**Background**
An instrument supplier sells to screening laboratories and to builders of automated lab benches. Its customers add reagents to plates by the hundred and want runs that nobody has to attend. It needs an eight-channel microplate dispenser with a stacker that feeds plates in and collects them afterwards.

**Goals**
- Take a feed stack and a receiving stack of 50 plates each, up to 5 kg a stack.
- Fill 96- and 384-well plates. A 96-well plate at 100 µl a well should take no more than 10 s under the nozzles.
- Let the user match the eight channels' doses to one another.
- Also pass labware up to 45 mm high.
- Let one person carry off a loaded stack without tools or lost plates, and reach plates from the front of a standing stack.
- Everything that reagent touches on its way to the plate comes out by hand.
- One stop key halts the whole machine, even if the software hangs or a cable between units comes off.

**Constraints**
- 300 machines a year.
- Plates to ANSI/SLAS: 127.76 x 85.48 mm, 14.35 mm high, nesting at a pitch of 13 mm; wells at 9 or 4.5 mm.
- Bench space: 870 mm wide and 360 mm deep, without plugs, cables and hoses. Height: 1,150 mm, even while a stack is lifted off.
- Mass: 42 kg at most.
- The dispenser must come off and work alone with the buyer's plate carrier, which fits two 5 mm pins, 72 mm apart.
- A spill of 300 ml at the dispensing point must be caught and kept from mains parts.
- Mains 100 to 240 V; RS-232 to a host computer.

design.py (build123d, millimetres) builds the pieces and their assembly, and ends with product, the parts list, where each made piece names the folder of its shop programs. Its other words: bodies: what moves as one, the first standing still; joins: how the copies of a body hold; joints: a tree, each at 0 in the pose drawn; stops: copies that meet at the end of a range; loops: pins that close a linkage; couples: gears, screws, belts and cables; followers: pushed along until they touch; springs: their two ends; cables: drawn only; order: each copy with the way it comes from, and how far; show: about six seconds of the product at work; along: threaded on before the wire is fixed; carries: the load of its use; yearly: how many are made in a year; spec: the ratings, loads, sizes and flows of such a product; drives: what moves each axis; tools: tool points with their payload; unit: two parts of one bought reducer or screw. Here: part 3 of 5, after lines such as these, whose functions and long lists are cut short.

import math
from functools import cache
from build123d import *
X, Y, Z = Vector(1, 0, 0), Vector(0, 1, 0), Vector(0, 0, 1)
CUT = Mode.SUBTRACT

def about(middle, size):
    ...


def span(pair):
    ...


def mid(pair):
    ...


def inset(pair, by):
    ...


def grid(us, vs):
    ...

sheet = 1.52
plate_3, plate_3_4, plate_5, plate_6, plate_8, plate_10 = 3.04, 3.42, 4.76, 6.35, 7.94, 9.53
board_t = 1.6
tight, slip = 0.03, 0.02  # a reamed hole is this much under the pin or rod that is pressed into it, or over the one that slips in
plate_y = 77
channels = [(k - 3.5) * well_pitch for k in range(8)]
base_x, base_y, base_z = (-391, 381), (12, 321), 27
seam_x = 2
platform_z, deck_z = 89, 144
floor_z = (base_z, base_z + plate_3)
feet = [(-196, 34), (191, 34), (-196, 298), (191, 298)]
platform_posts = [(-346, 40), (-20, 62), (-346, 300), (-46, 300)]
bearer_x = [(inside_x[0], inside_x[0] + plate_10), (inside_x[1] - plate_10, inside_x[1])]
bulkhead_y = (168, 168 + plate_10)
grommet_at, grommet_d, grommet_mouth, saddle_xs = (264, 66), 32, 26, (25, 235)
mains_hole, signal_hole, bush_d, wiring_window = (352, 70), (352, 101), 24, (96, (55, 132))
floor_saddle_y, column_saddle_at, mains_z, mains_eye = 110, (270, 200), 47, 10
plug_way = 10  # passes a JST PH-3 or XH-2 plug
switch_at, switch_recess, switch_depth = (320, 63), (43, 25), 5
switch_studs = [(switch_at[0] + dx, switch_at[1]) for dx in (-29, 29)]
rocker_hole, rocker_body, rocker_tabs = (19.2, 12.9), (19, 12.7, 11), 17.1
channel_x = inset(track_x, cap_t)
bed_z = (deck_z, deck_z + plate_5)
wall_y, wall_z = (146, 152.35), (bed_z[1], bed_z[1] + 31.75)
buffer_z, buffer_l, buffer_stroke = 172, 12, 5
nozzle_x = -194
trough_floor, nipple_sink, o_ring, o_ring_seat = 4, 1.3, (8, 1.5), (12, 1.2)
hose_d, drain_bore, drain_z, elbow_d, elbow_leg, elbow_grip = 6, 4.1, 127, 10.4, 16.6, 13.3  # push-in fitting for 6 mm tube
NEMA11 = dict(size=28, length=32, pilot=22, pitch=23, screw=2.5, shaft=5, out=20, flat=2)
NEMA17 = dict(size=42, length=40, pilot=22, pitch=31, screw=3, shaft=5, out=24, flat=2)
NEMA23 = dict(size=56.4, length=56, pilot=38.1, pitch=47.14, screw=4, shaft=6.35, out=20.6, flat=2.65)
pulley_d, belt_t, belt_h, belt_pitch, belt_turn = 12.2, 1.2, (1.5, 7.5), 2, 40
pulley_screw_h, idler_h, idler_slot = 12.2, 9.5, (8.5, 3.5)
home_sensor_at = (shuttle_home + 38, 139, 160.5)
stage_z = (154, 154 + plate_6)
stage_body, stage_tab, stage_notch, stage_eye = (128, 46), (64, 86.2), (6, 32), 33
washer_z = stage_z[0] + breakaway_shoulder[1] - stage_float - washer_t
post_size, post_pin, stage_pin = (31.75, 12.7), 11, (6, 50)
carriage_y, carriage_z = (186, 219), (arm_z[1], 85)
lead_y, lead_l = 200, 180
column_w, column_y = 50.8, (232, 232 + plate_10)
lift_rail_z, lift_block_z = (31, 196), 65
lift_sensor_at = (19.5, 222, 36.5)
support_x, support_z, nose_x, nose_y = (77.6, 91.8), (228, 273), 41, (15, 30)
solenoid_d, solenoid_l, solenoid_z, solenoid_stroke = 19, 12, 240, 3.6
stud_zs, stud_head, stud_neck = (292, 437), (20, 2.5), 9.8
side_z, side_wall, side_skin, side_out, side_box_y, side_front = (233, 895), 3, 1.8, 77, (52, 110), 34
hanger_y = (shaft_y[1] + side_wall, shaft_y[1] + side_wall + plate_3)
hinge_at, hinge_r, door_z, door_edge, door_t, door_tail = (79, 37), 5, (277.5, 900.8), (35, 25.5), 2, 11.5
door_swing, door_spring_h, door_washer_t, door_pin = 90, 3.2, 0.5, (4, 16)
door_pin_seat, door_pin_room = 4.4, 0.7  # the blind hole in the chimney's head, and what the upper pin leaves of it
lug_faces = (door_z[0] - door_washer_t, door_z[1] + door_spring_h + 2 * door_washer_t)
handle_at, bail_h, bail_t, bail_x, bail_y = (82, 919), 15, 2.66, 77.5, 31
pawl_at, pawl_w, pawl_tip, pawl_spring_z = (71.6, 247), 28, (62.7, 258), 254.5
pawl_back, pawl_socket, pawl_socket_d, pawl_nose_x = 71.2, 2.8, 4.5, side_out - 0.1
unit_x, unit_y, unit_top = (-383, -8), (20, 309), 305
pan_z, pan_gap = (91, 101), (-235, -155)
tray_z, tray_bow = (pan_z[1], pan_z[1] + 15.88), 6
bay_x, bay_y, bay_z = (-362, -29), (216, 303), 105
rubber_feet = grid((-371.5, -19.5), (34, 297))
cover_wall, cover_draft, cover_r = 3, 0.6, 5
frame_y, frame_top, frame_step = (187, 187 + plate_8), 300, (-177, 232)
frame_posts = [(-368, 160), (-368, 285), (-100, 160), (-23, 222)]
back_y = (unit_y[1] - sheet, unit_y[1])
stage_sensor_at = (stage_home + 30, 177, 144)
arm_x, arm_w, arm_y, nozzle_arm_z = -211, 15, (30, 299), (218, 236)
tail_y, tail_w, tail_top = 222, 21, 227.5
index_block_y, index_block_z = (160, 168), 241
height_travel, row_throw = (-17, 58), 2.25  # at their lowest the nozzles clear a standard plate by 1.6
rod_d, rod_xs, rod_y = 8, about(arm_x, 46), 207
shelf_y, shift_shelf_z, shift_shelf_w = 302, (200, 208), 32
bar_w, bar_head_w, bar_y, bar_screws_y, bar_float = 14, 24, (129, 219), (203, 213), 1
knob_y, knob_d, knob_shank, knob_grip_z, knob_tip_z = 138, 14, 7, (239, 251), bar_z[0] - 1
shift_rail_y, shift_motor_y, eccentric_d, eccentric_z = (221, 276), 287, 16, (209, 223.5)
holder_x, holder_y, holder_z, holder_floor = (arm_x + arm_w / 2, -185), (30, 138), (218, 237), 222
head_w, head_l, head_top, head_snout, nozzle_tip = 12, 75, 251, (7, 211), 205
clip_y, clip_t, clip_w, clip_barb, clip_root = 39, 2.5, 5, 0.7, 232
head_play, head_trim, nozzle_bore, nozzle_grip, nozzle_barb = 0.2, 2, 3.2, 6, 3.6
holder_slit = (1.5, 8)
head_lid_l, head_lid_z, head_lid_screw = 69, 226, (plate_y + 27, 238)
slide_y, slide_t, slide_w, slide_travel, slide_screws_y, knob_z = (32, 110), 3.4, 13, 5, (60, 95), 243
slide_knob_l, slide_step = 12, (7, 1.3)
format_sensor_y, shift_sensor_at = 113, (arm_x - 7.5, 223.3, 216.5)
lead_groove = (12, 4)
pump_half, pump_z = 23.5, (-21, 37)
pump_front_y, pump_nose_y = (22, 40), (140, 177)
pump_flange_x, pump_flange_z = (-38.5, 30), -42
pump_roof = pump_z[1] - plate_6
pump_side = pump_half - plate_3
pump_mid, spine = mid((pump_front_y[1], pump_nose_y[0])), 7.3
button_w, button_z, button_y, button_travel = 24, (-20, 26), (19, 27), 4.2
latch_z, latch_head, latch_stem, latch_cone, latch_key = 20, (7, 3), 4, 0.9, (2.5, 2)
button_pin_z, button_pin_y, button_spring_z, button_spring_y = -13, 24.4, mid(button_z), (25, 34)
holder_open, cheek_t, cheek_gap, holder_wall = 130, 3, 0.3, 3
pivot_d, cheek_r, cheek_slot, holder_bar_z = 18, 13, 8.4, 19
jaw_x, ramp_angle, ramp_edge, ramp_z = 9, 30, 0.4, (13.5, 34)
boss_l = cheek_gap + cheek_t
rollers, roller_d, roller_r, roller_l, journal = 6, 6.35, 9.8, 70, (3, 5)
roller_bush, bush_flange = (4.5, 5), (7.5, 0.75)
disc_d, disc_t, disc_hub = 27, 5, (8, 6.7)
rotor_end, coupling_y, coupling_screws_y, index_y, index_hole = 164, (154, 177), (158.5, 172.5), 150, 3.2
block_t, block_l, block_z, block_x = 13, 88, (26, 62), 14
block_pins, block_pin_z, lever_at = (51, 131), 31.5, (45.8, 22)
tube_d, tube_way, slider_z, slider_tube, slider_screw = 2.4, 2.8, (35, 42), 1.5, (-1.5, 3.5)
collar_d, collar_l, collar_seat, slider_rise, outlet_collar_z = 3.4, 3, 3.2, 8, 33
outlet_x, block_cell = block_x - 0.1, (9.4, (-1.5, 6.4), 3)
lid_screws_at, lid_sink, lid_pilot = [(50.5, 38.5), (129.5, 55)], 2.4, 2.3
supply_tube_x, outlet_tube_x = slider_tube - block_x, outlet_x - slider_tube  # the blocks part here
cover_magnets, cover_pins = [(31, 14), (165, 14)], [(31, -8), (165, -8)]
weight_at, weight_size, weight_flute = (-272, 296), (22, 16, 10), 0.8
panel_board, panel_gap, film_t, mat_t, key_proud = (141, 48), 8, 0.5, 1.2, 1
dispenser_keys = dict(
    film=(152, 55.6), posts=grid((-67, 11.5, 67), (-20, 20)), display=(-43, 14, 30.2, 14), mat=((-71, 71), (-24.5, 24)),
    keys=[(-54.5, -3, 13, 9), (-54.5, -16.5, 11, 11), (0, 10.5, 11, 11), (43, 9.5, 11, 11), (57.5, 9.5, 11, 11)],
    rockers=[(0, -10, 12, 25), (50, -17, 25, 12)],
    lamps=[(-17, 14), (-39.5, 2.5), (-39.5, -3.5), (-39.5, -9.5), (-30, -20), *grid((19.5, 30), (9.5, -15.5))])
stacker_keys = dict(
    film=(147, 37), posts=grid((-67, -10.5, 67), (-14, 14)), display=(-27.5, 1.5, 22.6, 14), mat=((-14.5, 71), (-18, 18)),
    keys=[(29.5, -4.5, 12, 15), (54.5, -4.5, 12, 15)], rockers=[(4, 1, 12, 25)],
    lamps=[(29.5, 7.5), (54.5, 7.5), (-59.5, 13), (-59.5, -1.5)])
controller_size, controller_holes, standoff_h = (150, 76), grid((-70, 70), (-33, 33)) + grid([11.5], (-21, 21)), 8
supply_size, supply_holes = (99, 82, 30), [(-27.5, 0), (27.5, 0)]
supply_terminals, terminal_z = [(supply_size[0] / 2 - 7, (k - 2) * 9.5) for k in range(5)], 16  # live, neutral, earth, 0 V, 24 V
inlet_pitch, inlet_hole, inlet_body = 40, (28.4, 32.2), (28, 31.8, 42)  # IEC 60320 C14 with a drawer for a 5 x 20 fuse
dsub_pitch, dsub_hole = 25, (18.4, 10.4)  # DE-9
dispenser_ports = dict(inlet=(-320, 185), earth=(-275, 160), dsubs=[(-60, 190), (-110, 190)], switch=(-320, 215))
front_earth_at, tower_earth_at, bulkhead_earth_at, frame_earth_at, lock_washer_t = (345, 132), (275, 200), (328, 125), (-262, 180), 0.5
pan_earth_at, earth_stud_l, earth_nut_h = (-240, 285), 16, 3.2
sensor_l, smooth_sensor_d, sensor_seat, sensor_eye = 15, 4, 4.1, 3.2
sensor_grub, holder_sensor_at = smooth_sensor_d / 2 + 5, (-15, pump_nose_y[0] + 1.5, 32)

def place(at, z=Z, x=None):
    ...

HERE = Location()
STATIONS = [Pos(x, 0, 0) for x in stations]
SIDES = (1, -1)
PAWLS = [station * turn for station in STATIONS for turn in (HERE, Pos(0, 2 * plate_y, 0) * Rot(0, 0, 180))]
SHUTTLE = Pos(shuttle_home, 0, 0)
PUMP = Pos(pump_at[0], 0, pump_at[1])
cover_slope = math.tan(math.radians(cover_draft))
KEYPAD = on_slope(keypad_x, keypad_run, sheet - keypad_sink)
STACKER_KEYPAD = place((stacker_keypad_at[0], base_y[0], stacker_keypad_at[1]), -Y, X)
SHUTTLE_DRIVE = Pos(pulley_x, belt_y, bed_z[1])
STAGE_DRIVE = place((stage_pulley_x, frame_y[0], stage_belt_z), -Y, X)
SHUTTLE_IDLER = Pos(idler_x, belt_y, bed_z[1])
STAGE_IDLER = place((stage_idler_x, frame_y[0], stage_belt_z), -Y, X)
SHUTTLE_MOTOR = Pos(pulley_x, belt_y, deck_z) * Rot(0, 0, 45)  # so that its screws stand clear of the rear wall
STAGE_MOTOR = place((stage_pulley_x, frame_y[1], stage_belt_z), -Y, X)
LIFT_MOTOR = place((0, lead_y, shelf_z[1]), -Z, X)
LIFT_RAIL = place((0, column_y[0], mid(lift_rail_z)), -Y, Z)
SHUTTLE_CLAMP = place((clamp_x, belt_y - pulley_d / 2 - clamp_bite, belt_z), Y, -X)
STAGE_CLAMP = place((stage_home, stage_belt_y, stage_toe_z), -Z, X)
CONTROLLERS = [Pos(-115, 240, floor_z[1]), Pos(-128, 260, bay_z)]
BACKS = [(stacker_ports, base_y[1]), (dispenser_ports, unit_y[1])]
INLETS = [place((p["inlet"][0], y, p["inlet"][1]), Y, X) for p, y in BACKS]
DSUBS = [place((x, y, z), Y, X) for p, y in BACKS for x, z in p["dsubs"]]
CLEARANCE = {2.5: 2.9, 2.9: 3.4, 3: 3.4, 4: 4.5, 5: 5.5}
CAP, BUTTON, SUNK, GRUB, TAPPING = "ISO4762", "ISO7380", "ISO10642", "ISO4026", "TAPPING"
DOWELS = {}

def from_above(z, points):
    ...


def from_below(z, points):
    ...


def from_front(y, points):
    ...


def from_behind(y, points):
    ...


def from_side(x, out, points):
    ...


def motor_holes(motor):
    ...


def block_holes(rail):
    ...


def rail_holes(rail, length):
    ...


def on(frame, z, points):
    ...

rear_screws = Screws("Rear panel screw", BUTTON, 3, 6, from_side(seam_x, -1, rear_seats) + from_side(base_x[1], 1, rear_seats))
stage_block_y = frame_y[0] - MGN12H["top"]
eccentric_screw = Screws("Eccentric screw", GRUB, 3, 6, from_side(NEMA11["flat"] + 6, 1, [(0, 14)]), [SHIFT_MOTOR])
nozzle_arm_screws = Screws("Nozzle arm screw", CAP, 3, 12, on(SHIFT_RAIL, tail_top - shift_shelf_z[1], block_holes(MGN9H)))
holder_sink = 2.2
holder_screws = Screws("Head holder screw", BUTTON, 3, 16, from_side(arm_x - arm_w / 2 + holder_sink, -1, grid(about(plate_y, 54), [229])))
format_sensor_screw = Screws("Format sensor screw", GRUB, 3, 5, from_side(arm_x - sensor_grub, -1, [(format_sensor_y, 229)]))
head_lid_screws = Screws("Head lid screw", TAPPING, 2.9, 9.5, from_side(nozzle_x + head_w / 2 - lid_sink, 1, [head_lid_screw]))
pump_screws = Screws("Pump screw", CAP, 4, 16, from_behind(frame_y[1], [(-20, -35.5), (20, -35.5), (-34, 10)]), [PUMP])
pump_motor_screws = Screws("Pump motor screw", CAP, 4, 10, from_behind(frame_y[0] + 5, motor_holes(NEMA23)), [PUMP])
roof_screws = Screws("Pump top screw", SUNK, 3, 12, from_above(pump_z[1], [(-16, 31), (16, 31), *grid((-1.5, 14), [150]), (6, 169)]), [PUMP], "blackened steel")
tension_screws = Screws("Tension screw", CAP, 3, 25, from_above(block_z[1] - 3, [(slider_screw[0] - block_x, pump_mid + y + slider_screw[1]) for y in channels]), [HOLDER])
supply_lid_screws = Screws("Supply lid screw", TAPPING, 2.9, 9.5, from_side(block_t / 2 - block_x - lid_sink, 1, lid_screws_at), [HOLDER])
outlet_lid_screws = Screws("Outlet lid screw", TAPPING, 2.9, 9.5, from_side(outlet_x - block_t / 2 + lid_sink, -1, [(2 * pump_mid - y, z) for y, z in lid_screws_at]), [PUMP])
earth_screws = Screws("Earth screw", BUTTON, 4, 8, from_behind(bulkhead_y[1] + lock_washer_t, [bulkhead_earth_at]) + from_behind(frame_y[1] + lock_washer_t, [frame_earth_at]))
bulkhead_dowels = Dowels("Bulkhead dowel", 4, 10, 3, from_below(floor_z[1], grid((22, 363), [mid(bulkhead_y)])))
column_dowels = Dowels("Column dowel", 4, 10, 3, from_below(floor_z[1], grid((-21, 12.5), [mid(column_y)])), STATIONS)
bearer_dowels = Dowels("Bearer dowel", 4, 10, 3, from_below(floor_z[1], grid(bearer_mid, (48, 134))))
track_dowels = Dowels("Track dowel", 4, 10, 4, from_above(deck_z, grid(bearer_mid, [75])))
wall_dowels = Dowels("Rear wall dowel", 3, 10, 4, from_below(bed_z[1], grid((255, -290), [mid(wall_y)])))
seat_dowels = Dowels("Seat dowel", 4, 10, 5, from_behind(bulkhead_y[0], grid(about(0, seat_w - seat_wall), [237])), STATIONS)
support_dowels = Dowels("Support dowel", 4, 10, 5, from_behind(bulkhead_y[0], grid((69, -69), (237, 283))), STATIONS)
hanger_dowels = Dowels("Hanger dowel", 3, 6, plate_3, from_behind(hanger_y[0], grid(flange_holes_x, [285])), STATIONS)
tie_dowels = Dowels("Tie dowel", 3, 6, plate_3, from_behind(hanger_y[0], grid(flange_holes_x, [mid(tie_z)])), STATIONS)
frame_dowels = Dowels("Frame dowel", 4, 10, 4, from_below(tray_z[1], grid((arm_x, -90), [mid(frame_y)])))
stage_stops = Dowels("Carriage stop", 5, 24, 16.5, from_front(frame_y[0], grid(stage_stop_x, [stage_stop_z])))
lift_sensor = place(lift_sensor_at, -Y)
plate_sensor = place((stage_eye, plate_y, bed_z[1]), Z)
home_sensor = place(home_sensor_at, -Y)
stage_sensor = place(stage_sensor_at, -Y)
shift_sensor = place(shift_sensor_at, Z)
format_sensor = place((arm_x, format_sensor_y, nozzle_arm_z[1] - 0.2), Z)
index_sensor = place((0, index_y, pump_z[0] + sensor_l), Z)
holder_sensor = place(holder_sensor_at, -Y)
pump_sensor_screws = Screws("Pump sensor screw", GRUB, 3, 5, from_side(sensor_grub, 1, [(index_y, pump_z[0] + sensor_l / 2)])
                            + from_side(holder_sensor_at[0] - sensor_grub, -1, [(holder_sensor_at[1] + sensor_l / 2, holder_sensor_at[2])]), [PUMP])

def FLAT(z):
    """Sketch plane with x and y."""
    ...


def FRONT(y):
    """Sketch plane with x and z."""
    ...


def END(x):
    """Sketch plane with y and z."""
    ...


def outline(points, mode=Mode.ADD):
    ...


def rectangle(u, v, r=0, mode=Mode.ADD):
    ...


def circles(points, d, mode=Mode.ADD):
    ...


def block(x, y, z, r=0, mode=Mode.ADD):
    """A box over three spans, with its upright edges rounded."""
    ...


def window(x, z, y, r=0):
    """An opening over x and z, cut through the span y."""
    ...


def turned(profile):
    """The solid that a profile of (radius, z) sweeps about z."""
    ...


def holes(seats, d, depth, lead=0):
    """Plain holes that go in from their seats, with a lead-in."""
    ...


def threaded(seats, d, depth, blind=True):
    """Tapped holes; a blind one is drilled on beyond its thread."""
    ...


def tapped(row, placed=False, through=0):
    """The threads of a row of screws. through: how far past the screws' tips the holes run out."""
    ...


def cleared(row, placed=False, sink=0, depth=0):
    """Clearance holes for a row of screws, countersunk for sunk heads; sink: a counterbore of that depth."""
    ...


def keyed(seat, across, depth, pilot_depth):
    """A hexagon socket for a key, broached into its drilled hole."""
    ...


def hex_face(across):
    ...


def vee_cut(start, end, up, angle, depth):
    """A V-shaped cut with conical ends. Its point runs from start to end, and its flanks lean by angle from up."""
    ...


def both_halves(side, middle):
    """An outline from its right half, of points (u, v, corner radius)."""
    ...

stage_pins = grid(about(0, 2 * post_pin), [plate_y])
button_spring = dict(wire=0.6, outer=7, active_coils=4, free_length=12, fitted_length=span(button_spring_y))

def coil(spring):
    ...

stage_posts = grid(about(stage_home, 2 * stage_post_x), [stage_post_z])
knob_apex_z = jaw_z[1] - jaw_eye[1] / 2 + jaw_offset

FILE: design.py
knob_relief_z = (knob_apex_z + 0.8, knob_apex_z + 2.3)


def make_clamp_knob():
    """Its knurled head stands over the nozzle arm, in the open at every height. 0.25 N m squeezes the frame with about 85 N, which holds 40 N."""
    r, shank, (bottom, top), (thread_top, shoulder) = knob_d / 2, knob_shank / 2, knob_grip_z, knob_relief_z
    with BuildPart() as part:
        with BuildSketch(Plane.XZ):
            outline([(0, top), (r - 0.6, top), (r, top - 0.6), (r, bottom), (shank, bottom), (shank, knob_apex_z + shank), (shoulder - knob_apex_z, shoulder),
                     (1.5, shoulder), (1.5, thread_top), (2, thread_top), (2, knob_tip_z + 0.5), (1.5, knob_tip_z), (0, knob_tip_z)])
        revolve()
    return part.part


def make_eccentric():
    z = [v - shift_shelf_z[0] for v in eccentric_z]
    with BuildPart() as part:
        with BuildSketch(FLAT(z[0])):
            Circle(eccentric_d / 2)
        extrude(amount=span(z))
        chamfer(part.edges().filter_by(GeomType.CIRCLE), 0.4)
        holes(from_below(z[0], [(-row_throw, 0)]), NEMA11["shaft"] + slip, span(z))
        threaded([Pos(-row_throw, 0, 0) * eccentric_screw.seats[0] * Pos(0, 0, 3)], 3, 10, blind=False)
    return part.part


slide_screws = from_above(nozzle_arm_z[1], grid([arm_x], slide_screws_y))


def make_nozzle_arm():
    bottom, (front, back) = nozzle_arm_z[0], arm_y
    with BuildPart() as part:
        block(about(arm_x, arm_w), (front, tail_y), nozzle_arm_z)
        block(about(arm_x, arm_w), index_block_y, (bottom, index_block_z))  # the height scale is read against it
        with BuildSketch(FLAT(bottom)):
            outline(both_halves([(arm_w / 2, tail_y - 20, 0), (arm_w / 2, tail_y - 12, 20), (tail_w / 2, tail_y, 0), (tail_w / 2, back, 2)], arm_x))
        extrude(amount=tail_top - bottom)
        block(about(arm_x, 2 * tail_w), about(shift_motor_y, eccentric_d + 0.06), (bottom, eccentric_z[1] + 0.5), mode=CUT)
        block(about(arm_x, lead_groove[0]), (format_sensor_y - 4, tail_y), (bottom, bottom + lead_groove[1]), 3.5, CUT)  # for the sensor's lead
        block(about(arm_x, knob_shank + 1), about(knob_y, knob_shank + 2 * (row_throw + bar_float) + 0.5), nozzle_arm_z, knob_shank, CUT)
        holes(from_above(tail_top, [(shift_sensor_at[0], shift_sensor_at[1] + row_throw)]), 3.2, tail_top - bottom)  # stands over the home sensor when the arm is forward
        cleared(nozzle_arm_screws)
        for w, depth in ((6.6, holder_sink), (3.6, arm_w)):  # the head holder slides here, to aim the nozzles at the wells
            with BuildSketch(END(arm_x - arm_w / 2)):
                for seat in holder_screws.seats:
                    rectangle(about(seat.position.Y, w + 2 * head_trim), about(seat.position.Z, w), w / 2)
            extrude(amount=depth, mode=CUT)
        threaded(slide_screws, 3, 7.5)
        holes([format_sensor * Pos(0, 0, 1)], sensor_seat, span(nozzle_arm_z))
        threaded([format_sensor_screw.seats[0] * Pos(0, 0, 1)], 3, arm_w / 2, blind=False)
    return part.part


def make_head_holder():
    with BuildPart() as part:
        block(holder_x, holder_y, holder_z, 0.5)
        block(about(nozzle_x, head_w + 2 * head_play), about(plate_y, head_l + 2 * head_play), (holder_floor, holder_z[1]), 2.5, CUT)
        block(about(nozzle_x, head_snout[0] + 1), about(plate_y, 2 * (clip_y + clip_t + head_play)), holder_z, 2.5, CUT)
        block(about(holder_x[0] - holder_slit[0], 4 * holder_slit[0]), about(holder_y[0], 2 * holder_slit[1]), (holder_z[0] + 2, holder_z[1]), 2.5, CUT)
        tapped(holder_screws, through=1)
    return part.part

def make_format_slide():
    bottom = nozzle_arm_z[1]
    with BuildPart() as part:
        block(about(arm_x, slide_w), slide_y, (bottom, bottom + slide_t), 1)
        block(about(arm_x, slide_w), (slide_y[0], slide_y[0] + 11), (bottom, knob_z + 6), 1)
        block(about(arm_x, slide_w), (slide_y[1] - slide_step[0], slide_y[1]), (bottom, bottom + slide_step[1]), mode=CUT)  # the format sensor's flag
        for y in slide_screws_y:
            block(about(arm_x, 4.1), (y - slide_travel - 2, y + 2), (bottom, bottom + slide_t), 2.05, CUT)
        threaded(from_front(slide_y[0], [(arm_x, knob_z)]), 4, 11, blind=False)
    return part.part


def make_slide_knob():
    """Its rim is knurled."""
    with BuildPart() as part:
        with BuildSketch(Plane.XZ):
            outline([(0, slide_knob_l), (4.5, slide_knob_l), (5.5, slide_knob_l - 1), (5.5, 0), (1.5, 0), (1.5, -1.5), (2, -1.5), (2, -7.5), (1.5, -8), (0, -8)])
        revolve()
    return part.part


# ---------------------------------------------------------------- pump

# The outer rings slip in their seats. The rear one lies on its seat's floor, and a wave washer behind the front one keeps it there
bearing_686, bearing_seat, bearing_float = (6, 13, 5), 13.01, 0.7
front_bearing_y, rear_bearing_y = pump_front_y[1] + boss_l - bearing_686[2], pump_nose_y[0] - boss_l
stop_pin_at = tuple(Vector(cheek_r + 1 - pump_half, -cheek_r - 1.5).rotate(Axis.Z, holder_open))[:2]


def pump_end(face_y, out, magnet, pin, room=0):
    """What both ends of the pump have: a boss that carries the tube holder outside and a bearing inside, and the cover's magnet and pin."""
    boss, r = place((0, face_y + out * boss_l, 0), Y * out), (pivot_d - 0.15) / 2
    add(boss * turned([(0, 0), (r - 0.4, 0), (r, -0.4), (r, -boss_l), (0, -boss_l)]))
    holes([boss], bearing_seat, bearing_686[2] + room, 0.4)
    holes(from_side(pump_side, 1, [magnet]), 6.1, 3)
    holes(from_side(pump_side, 1, [pin]), 3 - tight, 5.6, 0.3)


def make_pump_block():
    front, back = pump_nose_y[0], frame_y[0]
    with BuildPart() as part:
        with BuildSketch(FRONT(front)):
            outline([(-pump_half, pump_z[0], 1), (pump_side, pump_z[0]), (pump_side, pump_roof), (-spine, pump_roof), (-spine, pump_z[1]), (-pump_half, pump_z[1], 1)])
        extrude(amount=span(pump_nose_y), dir=Y)
        with BuildSketch(FRONT(pump_nose_y[1])):
            rectangle(pump_flange_x, (pump_flange_z, pump_z[1]), 2)
            rectangle(about(0, plug_way + 4), about(pump_flange_z, 2 * plug_way + 2), plug_way / 2 + 2, CUT)  # for the index sensor's lead
        extrude(amount=back - pump_nose_y[1], dir=Y)
        pump_end(front, -1, cover_magnets[1], cover_pins[1])
        holes(from_front(front, [(0, 0)]), 10.5, back - front)
        holes(from_behind(back, [(0, 0)]), 19, back - coupling_y[0] + 0.5)
        holes(from_behind(back, [(0, 0)]), NEMA23["pilot"] + 0.1, 2.5, 0.4)
        holes(from_below(pump_z[0], grid([0], coupling_screws_y)), 5.5, -pump_z[0])  # a key reaches the coupling's screws
        holes(from_behind(back, [holder_sensor_at[::2]]), 7, back - holder_sensor_at[1] - sensor_l)
        for sensor in (index_sensor, holder_sensor):
            holes([sensor], sensor_seat, sensor_l)
            holes([sensor * Pos(0, 0, 2)], sensor_eye, 2)
        index_screw, holder_screw = pump_sensor_screws.seats
        holes([index_screw * Pos(0, 0, pump_side)], CLEARANCE[3], pump_side)  # a key reaches it behind the pump's cover
        threaded([index_screw], 3, 7, blind=False)
        threaded([holder_screw * Pos(0, 0, 2)], 3, 9, blind=False)
        tapped(pump_screws, through=2)
        tapped(pump_motor_screws)
        tapped(roof_screws)
    return part.part


def make_pump_front():
    front, back = pump_front_y
    with BuildPart() as part:
        with BuildSketch(FRONT(front)):
            outline([(-pump_half, pump_z[0], 1), (pump_side, pump_z[0]), (pump_side, pump_roof), (-pump_half, pump_roof)])
        extrude(amount=back - front, dir=Y)
        window(about(0, button_w + 0.4), (2 * pump_z[0], button_z[1] + 0.2), (front, button_y[1] + button_travel), 2.5)
        pump_end(back, 1, cover_magnets[0], cover_pins[0], bearing_float)
        holes(from_behind(back + boss_l, [(0, 0)]), 10, bearing_686[2] + bearing_float + 1)
        holes(from_front(front, [(0, button_spring_z)]), button_spring["outer"] + 0.6, button_spring_y[1] - front)
        holes(from_behind(back, [(0, latch_z)]), latch_stem + 0.1, back - front)
        holes(from_front(button_y[1] + button_travel, [(0, button_pin_z)]), 3 - tight, 5.8, 0.3)
        holes(from_behind(back, [stop_pin_at]), 3 - tight, 5.6, 0.3)
        threaded([seat for seat in roof_screws.seats if seat.position.Y < back], 3, 13)
    return part.part


def make_pump_top():
    front, notch = pump_front_y, about(pump_mid, block_l + 0.6)
    with BuildPart() as part:
        with BuildSketch(FLAT(pump_roof)):
            outline([(-pump_half, front[0], 1), (pump_side, front[0]), (pump_side, notch[0]), (spine, notch[0]), (spine, notch[1]), (pump_side, notch[1]),
                     (pump_side, pump_nose_y[1] - 0.3), (-spine + 0.2, pump_nose_y[1] - 0.3, 2), (-spine + 0.2, front[1]), (-pump_half, front[1])])
        extrude(amount=plate_6)
        cleared(roof_screws)
    return part.part


def make_pump_cover():
    with BuildPart() as part:
        with BuildSketch(END(pump_side)):
            rectangle((pump_front_y[0], pump_nose_y[1] - 0.5), pump_z, 1)
        extrude(amount=plate_3)
        holes(from_side(pump_half, 1, cover_pins), 3.3, plate_3)
    return part.part


ramp_rise = cheek_t - ramp_edge + 0.3
ramp_l = ramp_rise / math.tan(math.radians(ramp_angle))
ramp_track = [(jaw_x - ramp_l, pump_front_y[1] + cheek_gap + ramp_edge + ramp_rise, z) for z in ramp_z]


def make_tube_holder():
    """Drawn shut. It swings the supply block up about the rotor, which stretches the tubes from 83 to 113.

    A ramp on its front cheek lifts the latch pin's head, which then drops into the cheek's hole.
    """
    y, edge, jaw = inset((pump_front_y[1], pump_nose_y[0]), cheek_gap), -spine + 0.2, jaw_x
    with BuildPart() as part:
        with BuildSketch(FRONT(y[0])) as cheek:
            outline([(-pump_half, -cheek_r, cheek_r), (cheek_r, -cheek_r, cheek_r), (cheek_r, cheek_r - 6, 1.5), (jaw, cheek_r - 3.5, 3), (jaw, 27, 2), (edge, 28, 2.5), (edge, pump_z[1], 0.5), (-pump_half, pump_z[1], 1)])
            circles([(0, 0)], pivot_d, CUT)
            rectangle((0, 2 * cheek_r), about(0, cheek_slot), mode=CUT)  # the rotor goes in here
            circles([(0, latch_z)], latch_head[0] + 0.6, CUT)
            with Locations(Pos(0, latch_z) * Rot(0, 0, -11) * Pos(jaw, 0)):  # passes the latch pin's stem
                Rectangle(2 * jaw, latch_stem + 1.2, mode=CUT)
            fillet([v for v in cheek.vertices() if abs(abs(v.Y) - cheek_slot / 2) < 0.01 and v.X > 0], 1)
        extrude(amount=span(y), dir=Y)
        block((-pump_half + holder_wall, pump_half), inset(y, cheek_t), pump_z, mode=CUT)
        with BuildSketch(END(-pump_half)):  # the supply block is threaded through between the bar and the rotor
            rectangle(inset(y, cheek_t), (2 * pump_z[0], holder_bar_z), 7)
        extrude(amount=holder_wall, mode=CUT)
        vee_cut(*ramp_track, X, ramp_angle, ramp_l + 0.6)
        holes(from_side(-pump_half, -1, [*grid(block_pins, [block_pin_z]), lever_at]), 3 - tight, holder_wall)
    return part.part


def make_push_button():
    """It slides on a pin of the pump front, 33 below where the latch pin's stem is guided, and is sprung in its middle."""
    with BuildPart() as part:
        with BuildSketch(FRONT(button_y[0])):
            rectangle(about(0, button_w), button_z, 2.5)
        extrude(amount=span(button_y), dir=Y)
        threaded(from_behind(button_y[1], [(0, latch_z)]), 3, 4.8)
        holes(from_behind(button_y[1], [(0, button_pin_z)]), 3.1, span(button_y) - 1, 0.3)
        holes(from_behind(button_y[1], [(0, button_spring_z)]), button_spring["outer"] + 0.6, button_y[1] - button_spring_y[0])
    return part.part


def make_latch_pin():
    stem, (d, t) = pump_front_y[1] - button_y[1], latch_head
    with BuildPart() as part:
        with BuildSketch(Plane.XZ):
            outline([(0, stem + t), (d / 2 - 0.4, stem + t), (d / 2, stem + t - 0.4), (d / 2, stem + latch_cone), (d / 2 - latch_cone, stem),
                     (latch_stem / 2, stem), (latch_stem / 2, 0), (1.1, 0), (1.1, -1.1), (1.5, -1.1), (1.5, -3.6), (1.1, -4), (0, -4)])
        revolve()
        keyed(Pos(0, 0, stem + t), *latch_key, latch_key[1] + 0.6)
    return part.part


def make_button_spring():
    return coil(button_spring)


roller_gap = about(pump_mid, roller_l)
rotor_d, rotor_flat = 7.94, 2.5
rotor_flats = [about(roller_gap[0] - disc_t / 2 - 0.4, 4), about(roller_gap[1] + disc_t / 2 + 0.4, 4), (coupling_y[0] + 1, rotor_end + 1)]  # for the set screws


def make_rotor_shaft():
    """Along z, which counts as the machine's y does."""
    r, front = bearing_686[0] / 2, front_bearing_y
    with BuildPart() as part:
        with BuildSketch(Plane.XZ):
            outline([(0, front), (r - 0.4, front), (r, front + 0.4), (r, roller_gap[0]), (rotor_d / 2, roller_gap[0]), (rotor_d / 2, roller_gap[1]), (r, roller_gap[1]), (r, rotor_end - 0.4), (r - 0.4, rotor_end), (0, rotor_end)])
        revolve()
        for z in rotor_flats:
            block(about(0, rotor_d), (rotor_flat, rotor_d), z, mode=CUT)
        holes(from_behind(r, [(0, index_y)]), index_hole, 2 * r)  # the index sensor looks through it twice a turn
    return part.part


def make_rotor_disc():
    bore = (bearing_686[0] + slip) / 2
    with BuildPart() as part:
        with BuildSketch(Plane.XZ):
            outline([(bore, 0), (disc_d / 2, 0), (disc_d / 2, disc_t), (disc_hub[0] / 2, disc_t), (disc_hub[0] / 2, disc_t + disc_hub[1]), (bore, disc_t + disc_hub[1])])
        revolve()
        with PolarLocations(roller_r, rollers):
            Hole(roller_bush[0] / 2)
        threaded([place((0, disc_d / 2, disc_t / 2), Y)], 3, disc_d / 2 - 1, blind=False)
    return part.part


def make_roller():
    half, d, length = roller_l / 2 - bush_flange[1] - 0.1, journal[0] - 0.03, journal[1]
    end = [(roller_d / 2, half - 0.3), (roller_d / 2 - 0.3, half), (d / 2, half), (d / 2, half + length - 0.3), (d / 2 - 0.3, half + length), (0, half + length)]
    with BuildPart() as part:
        with BuildSketch(Plane.XZ):
            outline(end + [(r, -z) for r, z in end[::-1]])
        revolve()
    return part.part


# ---------------------------------------------------------------- tubing cartridge

tube_ys = [pump_mid + y for y in channels]


def tube_block(x):
    """The ribbed bar of a cartridge block, with a cell in its top for each two tubes."""
    width, (before, after), depth = block_cell
    block(about(x, block_t), about(pump_mid, block_l), block_z, 1)
    for u, k in grid(about(x, block_t), range(4)):
        window(about(u, 1.4), about(block_z[1] - 3 - 3 * k, 1.2), about(pump_mid, block_l))
    for first, second in zip(tube_ys[::2], tube_ys[1::2]):
        block(about(x, width), (first + before, second + after), (block_z[1] - depth, block_z[1]), mode=CUT)


@cache
def supply_block():
    with BuildPart() as part:
        tube_block(-block_x)
        block(about(-block_x, 9.4), (tube_ys[0] - 2.9, tube_ys[-1] + 6.6), (block_z[0], slider_z[1] + slider_rise), mode=CUT)
        holes(from_above(block_z[1], grid([supply_tube_x], tube_ys)), tube_way, span(block_z))
        cleared(tension_screws)
        holes(from_side(-block_x - block_t / 2, -1, grid(block_pins, [block_pin_z])), 3.4, block_t)
    return part.part


def make_supply_block():
    with BuildPart() as part:
        add(supply_block())
        split(bisect_by=END(supply_tube_x), keep=Keep.BOTTOM)
        holes(supply_lid_screws.seats, lid_pilot, block_t)
    return part.part


def make_supply_lid():
    with BuildPart() as part:
        add(supply_block())
        split(bisect_by=END(supply_tube_x), keep=Keep.TOP)
        cleared(supply_lid_screws, sink=lid_sink)
    return part.part


def make_tube_slider():
    """Bears one tube's collar; its screw sets that tube's stretch, and so its dose, against a spring that keeps the setting."""
    with BuildPart() as part:
        block(about(0, 8.8), (-2.5, 6.2), (0, span(slider_z)))
        holes(from_above(span(slider_z), [(slider_tube, 0)]), tube_d, span(slider_z))
        holes(from_above(span(slider_z), [(slider_tube, 0)]), collar_seat, collar_l)
        threaded(from_above(span(slider_z), [slider_screw]), 3, span(slider_z), blind=False)
    return part.part


@cache
def outlet_block():
    """Its halves shut the collars in."""
    ways = grid([outlet_tube_x], tube_ys)
    with BuildPart() as part:
        tube_block(outlet_x)
        block(about(outlet_x, block_t), about(pump_mid, block_l + 8), (pump_z[1], pump_z[1] + 4), 1)  # the tubes pull these shoulders onto the pump
        holes(from_above(block_z[1], ways), tube_way, block_z[1] - outlet_collar_z)
        holes(from_above(outlet_collar_z + collar_l + 0.2, ways), collar_d, collar_l + 0.2)
        holes(from_below(block_z[0], ways), tube_d, outlet_collar_z - block_z[0], 0.5)
    return part.part


def make_outlet_block():
    with BuildPart() as part:
        add(outlet_block())
        split(bisect_by=END(outlet_tube_x), keep=Keep.TOP)
        holes(outlet_lid_screws.seats, lid_pilot, block_t)
    return part.part


def make_outlet_lid():
    with BuildPart() as part:
        add(outlet_block())
        split(bisect_by=END(outlet_tube_x), keep=Keep.BOTTOM)
        cleared(outlet_lid_screws, sink=lid_sink)
    return part.part


@cache
def nozzle_head():
    ys = [plate_y + y for y in channels]
    with BuildPart() as part:
        block(about(nozzle_x, head_w), about(plate_y, head_l), (holder_floor, head_top), 2.5)
        block(about(nozzle_x, head_snout[0]), about(plate_y, head_l - 4), (head_snout[1], holder_floor), 1)
        with BuildSketch(END(nozzle_x)):  # a clip at each end catches under the holder
            out, catch = clip_y + clip_t, holder_z[0] - 0.35
            for side in SIDES:
                outline([(plate_y + side * y, z) for y, z in [(head_l / 2 - 1, head_top), (out, head_top), (out, catch), (out + head_play + clip_barb, catch), (out - 0.6, catch - 3.5),
                                                              (clip_y, catch - 3.5), (clip_y, clip_root), (head_l / 2 - 1, clip_root)]])
        extrude(amount=clip_w / 2, both=True)
        holes(from_above(head_top, grid([nozzle_x], ys)), nozzle_bore, head_top - head_snout[1])
        holes(from_above(head_top, grid([nozzle_x], ys)), nozzle_barb + 0.3, head_top - head_snout[1] - nozzle_grip)
    return part.part


def make_nozzle_head():
    with BuildPart() as part:
        add(nozzle_head())
        block((nozzle_x, nozzle_x + head_w), about(plate_y, head_lid_l + 2 * head_play), (head_lid_z - head_play, head_top), mode=CUT)
        holes(head_lid_screws.seats, lid_pilot, head_w)
    return part.part


def make_head_lid():
    """Covers the tubes where they go onto the nozzles."""
    with BuildPart() as part:
        add(nozzle_head())
        block((nozzle_x, nozzle_x + head_w), about(plate_y, head_lid_l), (head_lid_z, head_top), mode=Mode.INTERSECT)
        cleared(head_lid_screws, sink=lid_sink)
    return part.part


weight_bores = grid((-5.1, -1.7, 1.7, 5.1), (3.2, 6.8))
weight_flutes = (-3.4, 0, 3.4)


def make_inlet_weight():
    length, width, height = weight_size
    with BuildPart() as part:
        with BuildSketch(END(-length / 2)):
            rectangle(about(0, width), (0, height), 2)
            circles(weight_bores, tube_d, CUT)
        extrude(amount=length)
        with BuildSketch(END(-length / 2)):
            for y in weight_flutes:
                outline([(y - weight_flute, height), (y + weight_flute, height), (y, height - weight_flute)])
        extrude(amount=length, mode=CUT)
    return part.part


# ---------------------------------------------------------------- bought parts


def round_part(profile):
    with BuildPart() as part:
        add(turned(profile))
    return part.part


def ring(bore, d, z):
    return round_part([(bore / 2, z[0]), (d / 2, z[0]), (d / 2, z[1]), (bore / 2, z[1])])


def hex_socket(across, top, depth):
    extrude(FLAT(top) * hex_face(across), depth, dir=-Z, mode=CUT)


def hexagon(across, z):
    extrude(FLAT(z[0]) * hex_face(across), span(z), dir=Z)


@cache
def make_screw(standard, d, length):
    r, tip = d / 2, 0.11 * d
    cap = {2.5: 2.25, 2.9: 2.75, 3: 2.75, 4: 3.5, 5: 4.25}[d]
    head, top, key, depth = {
        CAP: ([(r, 0), (cap, 0), (cap, 0.9 * d), (cap - 0.1 * d, d)], d, {2.5: 2, 3: 2.5, 4: 3, 5: 4}.get(d), 0.55 * d),
        TAPPING: ([(r, 0), (cap, 0), (cap, 1.4), (1.8, 2.4)], 2.4, 2, 1.4),
        BUTTON: ([(r, 0), (0.95 * d, 0), (0.95 * d, 0.08 * d), (0.86 * d, 0.22 * d), (0.4 * d, 0.55 * d)], 0.55 * d, 0.5 * d + 0.5, 0.33 * d),
        SUNK: ([(r, -0.62 * d), (1.12 * d, 0)], 0, 0.5 * d + 0.5, 0.44 * d),
        GRUB: ([(r, 0)], 0, 0.5 * d, 0.52 * d)}[standard]
    with BuildPart() as part:
        add(turned([(0, -length), (r - tip, -length), (r, tip - length), *head, (0, top)]))
        hex_socket(key, top, depth)
    return part.part


def make_nut(d, across, height):
    with BuildPart() as part:
        hexagon(across, (0, height))
        holes([Pos(0, 0, height)], d, height)
    return part.part


def make_lock_nut():
    with BuildPart() as part:
        add(make_nut(3, 5.5, 2.4))
        add(turned([(1.5, 2.4), (2.6, 2.4), (2.2, 4), (1.5, 4)]))
    return part.part


def make_o_ring():
    with BuildPart() as part:
        Torus(sum(o_ring) / 2, o_ring[1] / 2)
    return part.part


def make_dowel(d, length):
    return round_part([(0, 0), (d / 2 - 0.3, 0), (d / 2, 0.3), (d / 2, length - 0.3), (d / 2 - 0.3, length), (0, length)])


def make_shoulder_screw(thread, thread_l, d, length, head_d):
    """z = 0 is where its shoulder bears."""
    with BuildPart() as part:
        add(turned([(0, -thread_l), (thread / 2, -thread_l), (thread / 2, 0), (d / 2, 0), (d / 2, length), (head_d / 2, length), (head_d / 2, length + 2), (head_d / 2 - 0.8, length + 2.8), (0, length + 2.8)]))
        hex_socket(2.5, length + 2.8, 2)
    return part.part


def make_clinch_nut():
    return round_part([(1.5, -0.9), (2.1, -0.9), (2.1, 0), (3.15, 0), (3.15, 1.5), (1.5, 1.5)])


def make_stud(d, length):
    return round_part([(0, 0), (d / 2, 0), (d / 2, length - 0.4), (d / 2 - 0.4, length), (0, length)])


def make_levelling_foot():
    return round_part([(0, 0), (15, 0), (15, 3.5), (13.5, 5), (6.5, 9), (6.5, 13), (4, 13), (4, base_z + 9), (0, base_z + 9)])


def make_rubber_foot():
    height = pan_z[1] - sheet - platform_z
    return round_part([(2.1, 0), (9, 0), (8, -height), (6, -height), (6, -height - 2.5), (4.2, -height - 2.5), (4.2, -3), (2.1, -3)])


def make_buffer():
    return round_part([(0, -6), (1.5, -6), (1.5, 0), (4, 0), (4, buffer_l - 1), (3, buffer_l), (0, buffer_l)])


def make_grommet(hole, wall):
    r = hole / 2
    return round_part([(r - 2.5, 1.5), (r + 2, 1.5), (r + 2, 0), (r, 0), (r, -wall), (r + 2, -wall), (r + 2, -wall - 1.5), (r - 2.5, -wall - 1.5)])


def make_cable_saddle(z, eye):
    """z: the height of its eye's middle above the bench."""
    height = z - floor_z[1]
    with BuildPart() as part:
        block(about(0, 20), about(0, 20), (0, 2), 2)
        with BuildSketch(END(0)):
            rectangle(about(0, 5), (0, height))
            rectangle(about(0, eye + 3), about(height, eye + 3), 5)
            rectangle(about(0, eye), about(height, eye), 3.5, CUT)
        extrude(amount=2.5, both=True)
    return part.part


def make_drain_elbow():
    """Its corner is at the origin; one mouth looks up, the other along -x."""
    mouths = [place((0, 0, elbow_leg), Z), place((-elbow_leg, 0, 0), -X)]
    with BuildPart() as part:
        block(about(0, elbow_d), about(0, elbow_d), about(0, elbow_d), 2)
        add([mouth * turned([(0, 0), (elbow_d / 2 - 0.1, 0), (elbow_d / 2 - 0.1, -elbow_leg), (0, -elbow_leg)]) for mouth in mouths])
        holes(mouths, hose_d - tight, elbow_grip)
        holes(mouths[:1], drain_bore + 0.5, elbow_leg + 2.5)
        holes(mouths[1:], drain_bore, elbow_leg)
    return part.part


def make_bearing_ring(outer):
    bore, d, width = bearing_686
    seat, r, (a, b) = (d / 2, 4.15, about(width / 2, 1.1)) if outer else (bore / 2, 4.1, about(width / 2, 1.2))
    return round_part([(seat, 0), (r, 0), (r, a), (r - 0.3, a), (r - 0.3, b), (r, b), (r, width), (seat, width)])


def make_roller_bush():
    """z = 0 is where its flange bears."""
    bore, (d, length), (flange, t) = (journal[0] + slip) / 2, roller_bush, bush_flange
    return round_part([(bore, -t), (flange / 2, -t), (flange / 2, 0), ((d + tight) / 2, 0), ((d + tight) / 2, length - t), (bore, length - t)])


def make_boot(size, z, mouth):
    """A sleeve that is stretched by 6% over the body and terminals of a mains part; the leads leave by its mouth."""
    with BuildPart() as part:
        block(about(0, size[0] + 2), about(0, size[1] + 2), z, 1)
        block(about(0, 0.94 * size[0]), about(0, 0.94 * size[1]), (z[0] + 1, z[1]), mode=CUT)
        block(about(0, mouth[0]), about(0, mouth[1]), z, 1, CUT)
    return part.part


def make_board_spacer():
    with BuildPart() as part:
        hexagon(5.5, (0, standoff_h))
        add(turned([(0, 0), (1.5, 0), (1.5, -5), (0, -5)]))
        holes([Pos(0, 0, standoff_h)], 3, 6)
    return part.part


def make_stepper(motor):
    """Its face is at z = 0 and its shaft points up."""
    half, length, corner = motor["size"] / 2, motor["length"], motor["size"] / 10
    with BuildPart() as part:
        with BuildSketch() as section:
            Rectangle(2 * half, 2 * half)
            chamfer(section.vertices(), corner if motor is not NEMA23 else 2)
        extrude(amount=-length)
        add(turned([(0, 0), (motor["pilot"] / 2, 0), (motor["pilot"] / 2, 1.8), (0, 1.8)]))
        holes([Pos(0, 0, 1.8)], 8.1, length - 2)
        if motor is NEMA23:
            holes(from_above(0, motor_holes(motor)), 4.8, 5)
            for x, y in motor_holes(motor):
                block(about(1.15 * x, 17), about(1.15 * y, 17), (-length, -5), 4, CUT)
        else:
            holes(from_above(0, motor_holes(motor)), motor["screw"], 5)
    return part.part


def make_stepper_shaft(motor):
    with BuildPart() as part:
        add(turned([(0, 5 - motor["length"]), (4, 5 - motor["length"]), (4, 0), (motor["shaft"] / 2, 0), (motor["shaft"] / 2, motor["out"]), (0, motor["out"])]))
        block((motor["flat"], 5), (-5, 5), (motor["out"] - 15, motor["out"]), mode=CUT)
    return part.part


def make_lead_screw():
    return round_part([(0, 5 - NEMA17["length"]), (4, 5 - NEMA17["length"]), (4, lead_l), (0, lead_l)])


def make_lead_nut():
    with BuildPart() as part:
        add(turned([(4.05, -10), (5.1, -10), (5.1, 0), (11, 0), (11, 3.5), (4.05, 3.5)]))
        holes(from_above(3.5, grid([0], about(0, 16))), 3.4, 3.5)
    return part.part


def rail_section(rail, play=0.0):
    w, h = rail["w"] / 2 + play, rail["h"] + play
    side = [(w, -1 * bool(play)), (w, h - 3.4 + 2 * play), (w - 1, h - 3.4 + 2 * play), (w - 1, h - 1.8 - 2 * play), (w, h - 1.8 - 2 * play), (w, h)]
    return side + [(-u, v) for u, v in side[::-1]]


def make_ball_rail(rail, length):
    with BuildPart() as part:
        with BuildSketch(END(-length / 2)):
            outline(rail_section(rail))
        extrude(amount=length)
        seats = from_above(rail["h"], grid(rail_holes(rail, length), [0]))
        holes(seats, 3.5, rail["h"])
        holes(seats, 6, rail["h"] - rail["seat"])
    return part.part


def make_rail_block(rail):
    with BuildPart() as part:
        with BuildSketch(END(-rail["length"] / 2)):
            rectangle(about(0, rail["width"]), (rail["under"], rail["top"]))
            outline(rail_section(rail, 0.02), CUT)
        extrude(amount=rail["length"])
        holes(from_above(rail["top"], block_holes(rail)), 3, rail["thread"])
    return part.part


def make_pulley():
    r = pulley_d / 2
    with BuildPart() as part:
        add(turned([(2.5, 0.2), (8, 0.2), (8, 1), (r, 1), (r, 8), (8, 8), (8, 16.2), (2.5, 16.2)]))
        holes(from_side(8, 1, [(0, pulley_screw_h)]), 3, 7)
    return part.part


def make_idler():
    r = pulley_d / 2
    return round_part([(2.75, 0.5), (9, 0.5), (9, 1.2), (r, 1.2), (r, 8.2), (9, 8.2), (9, 9), (2.75, 9)])


def make_belt(centres):
    with BuildPart() as part:
        with BuildSketch(FLAT(belt_h[0])):
            with Locations((-centres / 2, 0)):
                SlotCenterToCenter(centres, pulley_d + 2 * belt_t)
                SlotCenterToCenter(centres, pulley_d, mode=CUT)
        extrude(amount=span(belt_h))
    return part.part


def make_coupling():
    """Along z, which counts as the machine's y does."""
    a, b = coupling_y
    with BuildPart() as part:
        add(turned([(3, a), (8, a), (8, b), (NEMA23["shaft"] / 2, b), (NEMA23["shaft"] / 2, rotor_end + 1), (3, rotor_end + 1)]))
        holes([place((0, 8, z), Y) for z in coupling_screws_y], 3, 7)
    return part.part


def make_solenoid():
    """Its face is at z = 0, and its plunger comes out upward."""
    return round_part([(0, -solenoid_l), (solenoid_d / 2, -solenoid_l), (solenoid_d / 2, 0), (1.55, 0), (1.55, -1), (4.05, -1), (4.05, -11), (0, -11)])


def make_plunger():
    return round_part([(0, -11), (4, -11), (4, -1 - solenoid_stroke), (1.5, -1 - solenoid_stroke), (1.5, 0), (0, 0)])


def make_sensor(d=5):
    return round_part([(0, 0), (d / 2, 0), (d / 2, -sensor_l), (0, -sensor_l)])


def make_nozzle():
    """A barb on its shank holds it in the head, and one on its spigot holds the tube."""
    shoulder, shank = head_snout[1] - nozzle_tip, nozzle_bore / 2 + 0.04
    barb = shoulder + nozzle_grip + 0.1
    return round_part([(0.29, 0), (0.6, 0), (2, shoulder), (shank, shoulder), (shank, barb), (nozzle_barb / 2, barb), (1.4, 14), (0.8, 14), (0.8, 17), (1, 17), (0.65, 19), (0.29, 19)])


def make_supply():
    with BuildPart() as part:
        block(about(0, supply_size[0]), about(0, supply_size[1]), (0, supply_size[2]))
        holes(from_above(supply_size[2], supply_terminals), 5, supply_size[2] - terminal_z)  # in the cover over its terminals
        holes(from_below(0, supply_holes), 3, 4.5)
    return part.part


def make_inlet():
    mouth = 5.5
    with BuildPart() as part:
        block(about(0, 48), about(0, 36), (0, 2.5), 3)
        block(about(0, inlet_body[0]), about(0, inlet_body[1]), (-inlet_body[2], 0), 1)
        block(about(0, 24.5), about(-mouth, 16.5), (-14, 2.5), 2.5, CUT)
        for x, y in ((-7, -2), (7, -2), (0, 2)):
            block(about(x, 2), about(y - mouth, 4), (-14, 0))
        block(about(0, 24), (5.5, 14), (2.5, 3.3), 1)  # the fuse drawer
        holes(from_above(2.5, grid(about(0, inlet_pitch), [0])), 3.3, 2.5)
    return part.part


def make_rocker():
    with BuildPart() as part:
        block(about(0, 21), about(0, 15), (0, 2))
        block(about(0, rocker_body[0]), about(0, rocker_body[1]), (-rocker_body[2], 0))
        block(about(0, 7.8), about(0, 4.8), (-rocker_tabs, -rocker_body[2]))
        with BuildSketch(FRONT(-5)):
            outline([(-7.8, 2), (8.3, 2), (8.3, 5.1), (0, 3.1), (-7.8, 2.2)])
        extrude(amount=10, dir=Y)
    return part.part


def make_dsub():
    with BuildPart() as part:
        block(about(0, 31), about(0, 12.5), (-sheet - 4, -sheet), 1)
        block(about(0, 17), about(0, 9), (-sheet - 10, 4.5), 2)
        holes(from_above(-sheet, grid(about(0, dsub_pitch), [0])), 3, 4)
    return part.part


def make_jack_post():
    with BuildPart() as part:
        hexagon(4.75, (0, 4.8))
        add(turned([(0, 0), (1.5, 0), (1.5, -5), (0, -5)]))
    return part.part


def make_link_plug():
    with BuildPart() as part:
        with BuildSketch(FRONT(-7.5)):
            outline([(-16, 5), (16, 5), (16, 18, 3), (6, 34, 2), (-6, 34, 2), (-16, 18, 3)])
        extrude(amount=15, dir=Y)
        block(about(0, 18.2), about(0, 10.2), (0.5, 5), 2.6)
        block(about(0, 17 - slip), about(0, 9 - slip), (0.5, 4.5), 2, CUT)
    return part.part


def make_light_pipe():
    return round_part([(0, 0.5), (1.2, 0.4), (1.8, 0), (1.54, 0), (1.54, -6.4), (0, -6.4)])


def make_display(panel):
    with BuildPart() as part:
        block(about(0, panel["display"][2]), about(0, panel["display"][3]), (0, panel_gap - 0.5))
    return part.part


# ---------------------------------------------------------------- where the copies stand


def at_stations(*places):
    return [station * p for station in STATIONS for p in places]


def left_and_right(x, y, z, out):
    """Right, then left; z of each points outward (1) or inward (-1)."""
    return [place((side * x, y, z), X * side * out, Y) for side in SIDES]


def along_y(x, y, z):
    return place((x, y, z), Y, X)


ROTOR = PUMP * along_y(0, 0, 0)
BOARD_SEAT = Pos(0, 0, -panel_gap - board_t)
DOORS = [Pos(hinge_at[0], hinge_at[1], mid(door_z)), Pos(-hinge_at[0], hinge_at[1], mid(door_z)) * Rot(0, 180, 0)]
SWITCH_BEZEL = place((switch_at[0], base_y[0] + sheet, switch_at[1]), -Y, X)
WEIGHT = Pos(*weight_at, unit_top - (unit_y[1] - weight_at[1]) * cover_slope) * Rot(cover_draft, 0, 0)
roller_at = [Vector(roller_r, 0).rotate(Axis.Z, 360 / rollers * k) for k in range(rollers)]
earth_studs = [*(place((p["earth"][0], y, p["earth"][1]), -Y) for p, y in BACKS), place((front_earth_at[0], base_y[0], front_earth_at[1]), Y), place((seam_x, *tower_earth_at), X),
               Pos(*pan_earth_at, pan_z[1] - sheet)]
earth_seats = [stud * Pos(0, 0, sheet) for stud in earth_studs[:-1]] + [Pos(*pan_earth_at, bay_z)]
earth_seats += [seat * Pos(0, 0, lock_washer_t + earth_nut_h) for seat in earth_seats[:2]]  # the inlet's earth has the first nut to itself
nipple_z = bed_z[1] + trough_floor - nipple_sink
stacker_standoffs = from_below(0, stacker_keys["posts"])
keypad_standoffs = from_below(0, dispenser_keys["posts"])

AT = {
    "Levelling foot": [Pos(x, y, 0) for x, y in feet],
    "Foot lock nut": [Pos(x, y, base_z - 6.8) for x, y in feet],
    "Platform post": [Pos(x, y, floor_z[1]) for x, y in platform_posts],
    "Track bearer": [HERE, Pos(bearer_x[1][0] - bearer_x[0][0], 0, 0)],
    "Switch stud": [place((x, base_y[0], z), Y) for x, z in switch_studs],
    "Switch nut": [place((x, base_y[0] + sheet + 2, z), Y) for x, z in switch_studs],
    "Mains switch": [SWITCH_BEZEL * Pos(0, 0, -switch_depth), place((dispenser_ports["switch"][0], back_y[1], dispenser_ports["switch"][1]), Y, X)],
    "Rear clinch nut": [seat * Pos(0, 0, -2 * sheet) * Rot(180, 0, 0) for seat in rear_screws.seats],
    "Inlet clinch nut": [inlet * seat for inlet in INLETS for seat in from_below(-sheet, grid(about(0, inlet_pitch), [0]))],
    "Earth stud": earth_studs,
    "Earth washer": earth_seats + [seat * Pos(0, 0, -lock_washer_t) for seat in earth_screws.seats],
    "Earth nut": [seat * Pos(0, 0, lock_washer_t) for seat in earth_seats],
    "Cable saddle": [Pos(x, grommet_at[0], floor_z[1]) for x in saddle_xs],
    "Mains saddle": [Pos(mains_hole[0], floor_saddle_y, floor_z[1]) * Rot(0, 0, 90), along_y(column_saddle_at[0], column_y[1], column_saddle_at[1])],
    "Bulkhead grommet": from_behind(bulkhead_y[1], [mains_hole, signal_hole]),

    **{name: [seat * Pos(0, 0, row.proud - row.length) for seat in row.places] for name, row in DOWELS.items()},
    "Jack post": [dsub * seat for dsub in DSUBS for seat in from_above(0, grid(about(0, dsub_pitch), [0]))],
    "Link plug": [DSUBS[0], DSUBS[2]],
    "Board spacer": [board * Pos(x, y, 0) for board in CONTROLLERS for x, y in controller_holes],
    "Controller board": [board * Pos(0, 0, standoff_h) for board in CONTROLLERS],
    "Panel standoff": [STACKER_KEYPAD * seat for seat in stacker_standoffs] + [KEYPAD * seat for seat in keypad_standoffs],
    "Light pipe": on(STACKER_KEYPAD, film_t, stacker_keys["lamps"]) + on(KEYPAD, film_t, dispenser_keys["lamps"]),
    "Buffer": [place((x, plate_y, buffer_z), X * way) for x, way in zip(channel_x, SIDES)],
    "Belt motor": [SHUTTLE_MOTOR, STAGE_MOTOR],
    "Belt motor shaft": [SHUTTLE_MOTOR * Rot(0, 0, -135), STAGE_MOTOR * Rot(0, 0, 90)],
    "Pulley": [SHUTTLE_DRIVE * Rot(0, 0, -90), STAGE_DRIVE * Rot(0, 0, 90)],
    "Idler": [SHUTTLE_IDLER, STAGE_IDLER],
    "Idler nut": [SHUTTLE_IDLER * place((0, 0, -plate_5), -Z), STAGE_IDLER * place((0, 0, -plate_8), -Z)],
    "Belt clamp": [SHUTTLE * SHUTTLE_CLAMP, STAGE_CLAMP],
    "Lift motor": at_stations(LIFT_MOTOR),
    "Lead nut": at_stations(Pos(0, lead_y, carriage_z[1])),
    "Lift rail": at_stations(LIFT_RAIL),
    "Lift block": at_stations(LIFT_RAIL * Pos(lift_block_z - mid(lift_rail_z), 0, 0)),
    "Stage pin": at_stations(*[Pos(x, y, stage_z[1] - 0.2 - stage_pin[1]) for x, y in stage_pins]),
    "Breakaway washer": at_stations(Pos(0, plate_y, washer_z)),
    "Breakaway screw": at_stations(Pos(0, plate_y, stage_z[0])),
    "Solenoid": at_stations(*left_and_right(support_x[0], plate_y, solenoid_z, -1)),
    "Hanging stud": at_stations(*from_front(hanger_y[1], grid([0], stud_zs))),
    "Door": at_stations(*DOORS),
    "Door pin": at_stations(*[Pos(side * hinge_at[0], hinge_at[1], z) for side in SIDES for z in (lug_faces[0] - 3, lug_faces[1] + door_pin_seat - door_pin_room - door_pin[1])]),
    "Door spring": at_stations(*[Pos(side * hinge_at[0], hinge_at[1], door_z[1] + door_washer_t) for side in SIDES]),
    "Door washer": at_stations(*[Pos(side * hinge_at[0], hinge_at[1], z) for side in SIDES for z in (lug_faces[0], door_z[1], lug_faces[1] - door_washer_t)]),
    "Pawl": PAWLS,
    "Pawl pin": at_stations(*[along_y(side * pawl_at[0], plate_y - 20, pawl_at[1]) for side in SIDES]),
    "Pawl spring": at_stations(*left_and_right(pawl_back - pawl_socket, plate_y, pawl_spring_z, 1)),
    "Handle pivot": at_stations(*left_and_right(side_out, *handle_at, 1)),
    "Sensor": [home_sensor, *at_stations(lift_sensor), stage_sensor, shift_sensor],
    "Smooth sensor": [format_sensor, PUMP * index_sensor, PUMP * holder_sensor],
    "Plate sensor": at_stations(plate_sensor),
    "Sensor nut": [place((home_sensor_at[0], wall_y[0], home_sensor_at[2]), -Y, X),
                   *at_stations(place((lift_sensor_at[0], column_y[0], lift_sensor_at[2]), -Y, Z), place((stage_eye, plate_y, deck_z), -Z, X)),
                   place((stage_sensor_at[0], frame_y[0], stage_sensor_at[2]), -Y, X)],
    "Rubber foot": [Pos(x, y, pan_z[1] - sheet) for x, y in rubber_feet],
    "Frame post": [along_y(x, frame_y[1], z) for x, z in frame_posts],
    "Stage post": [along_y(x, stage_block_y - 16, z) for x, z in stage_posts],
    "Guide rod": [Pos(x, rod_y, tray_z[1] - 10) for x in rod_xs],
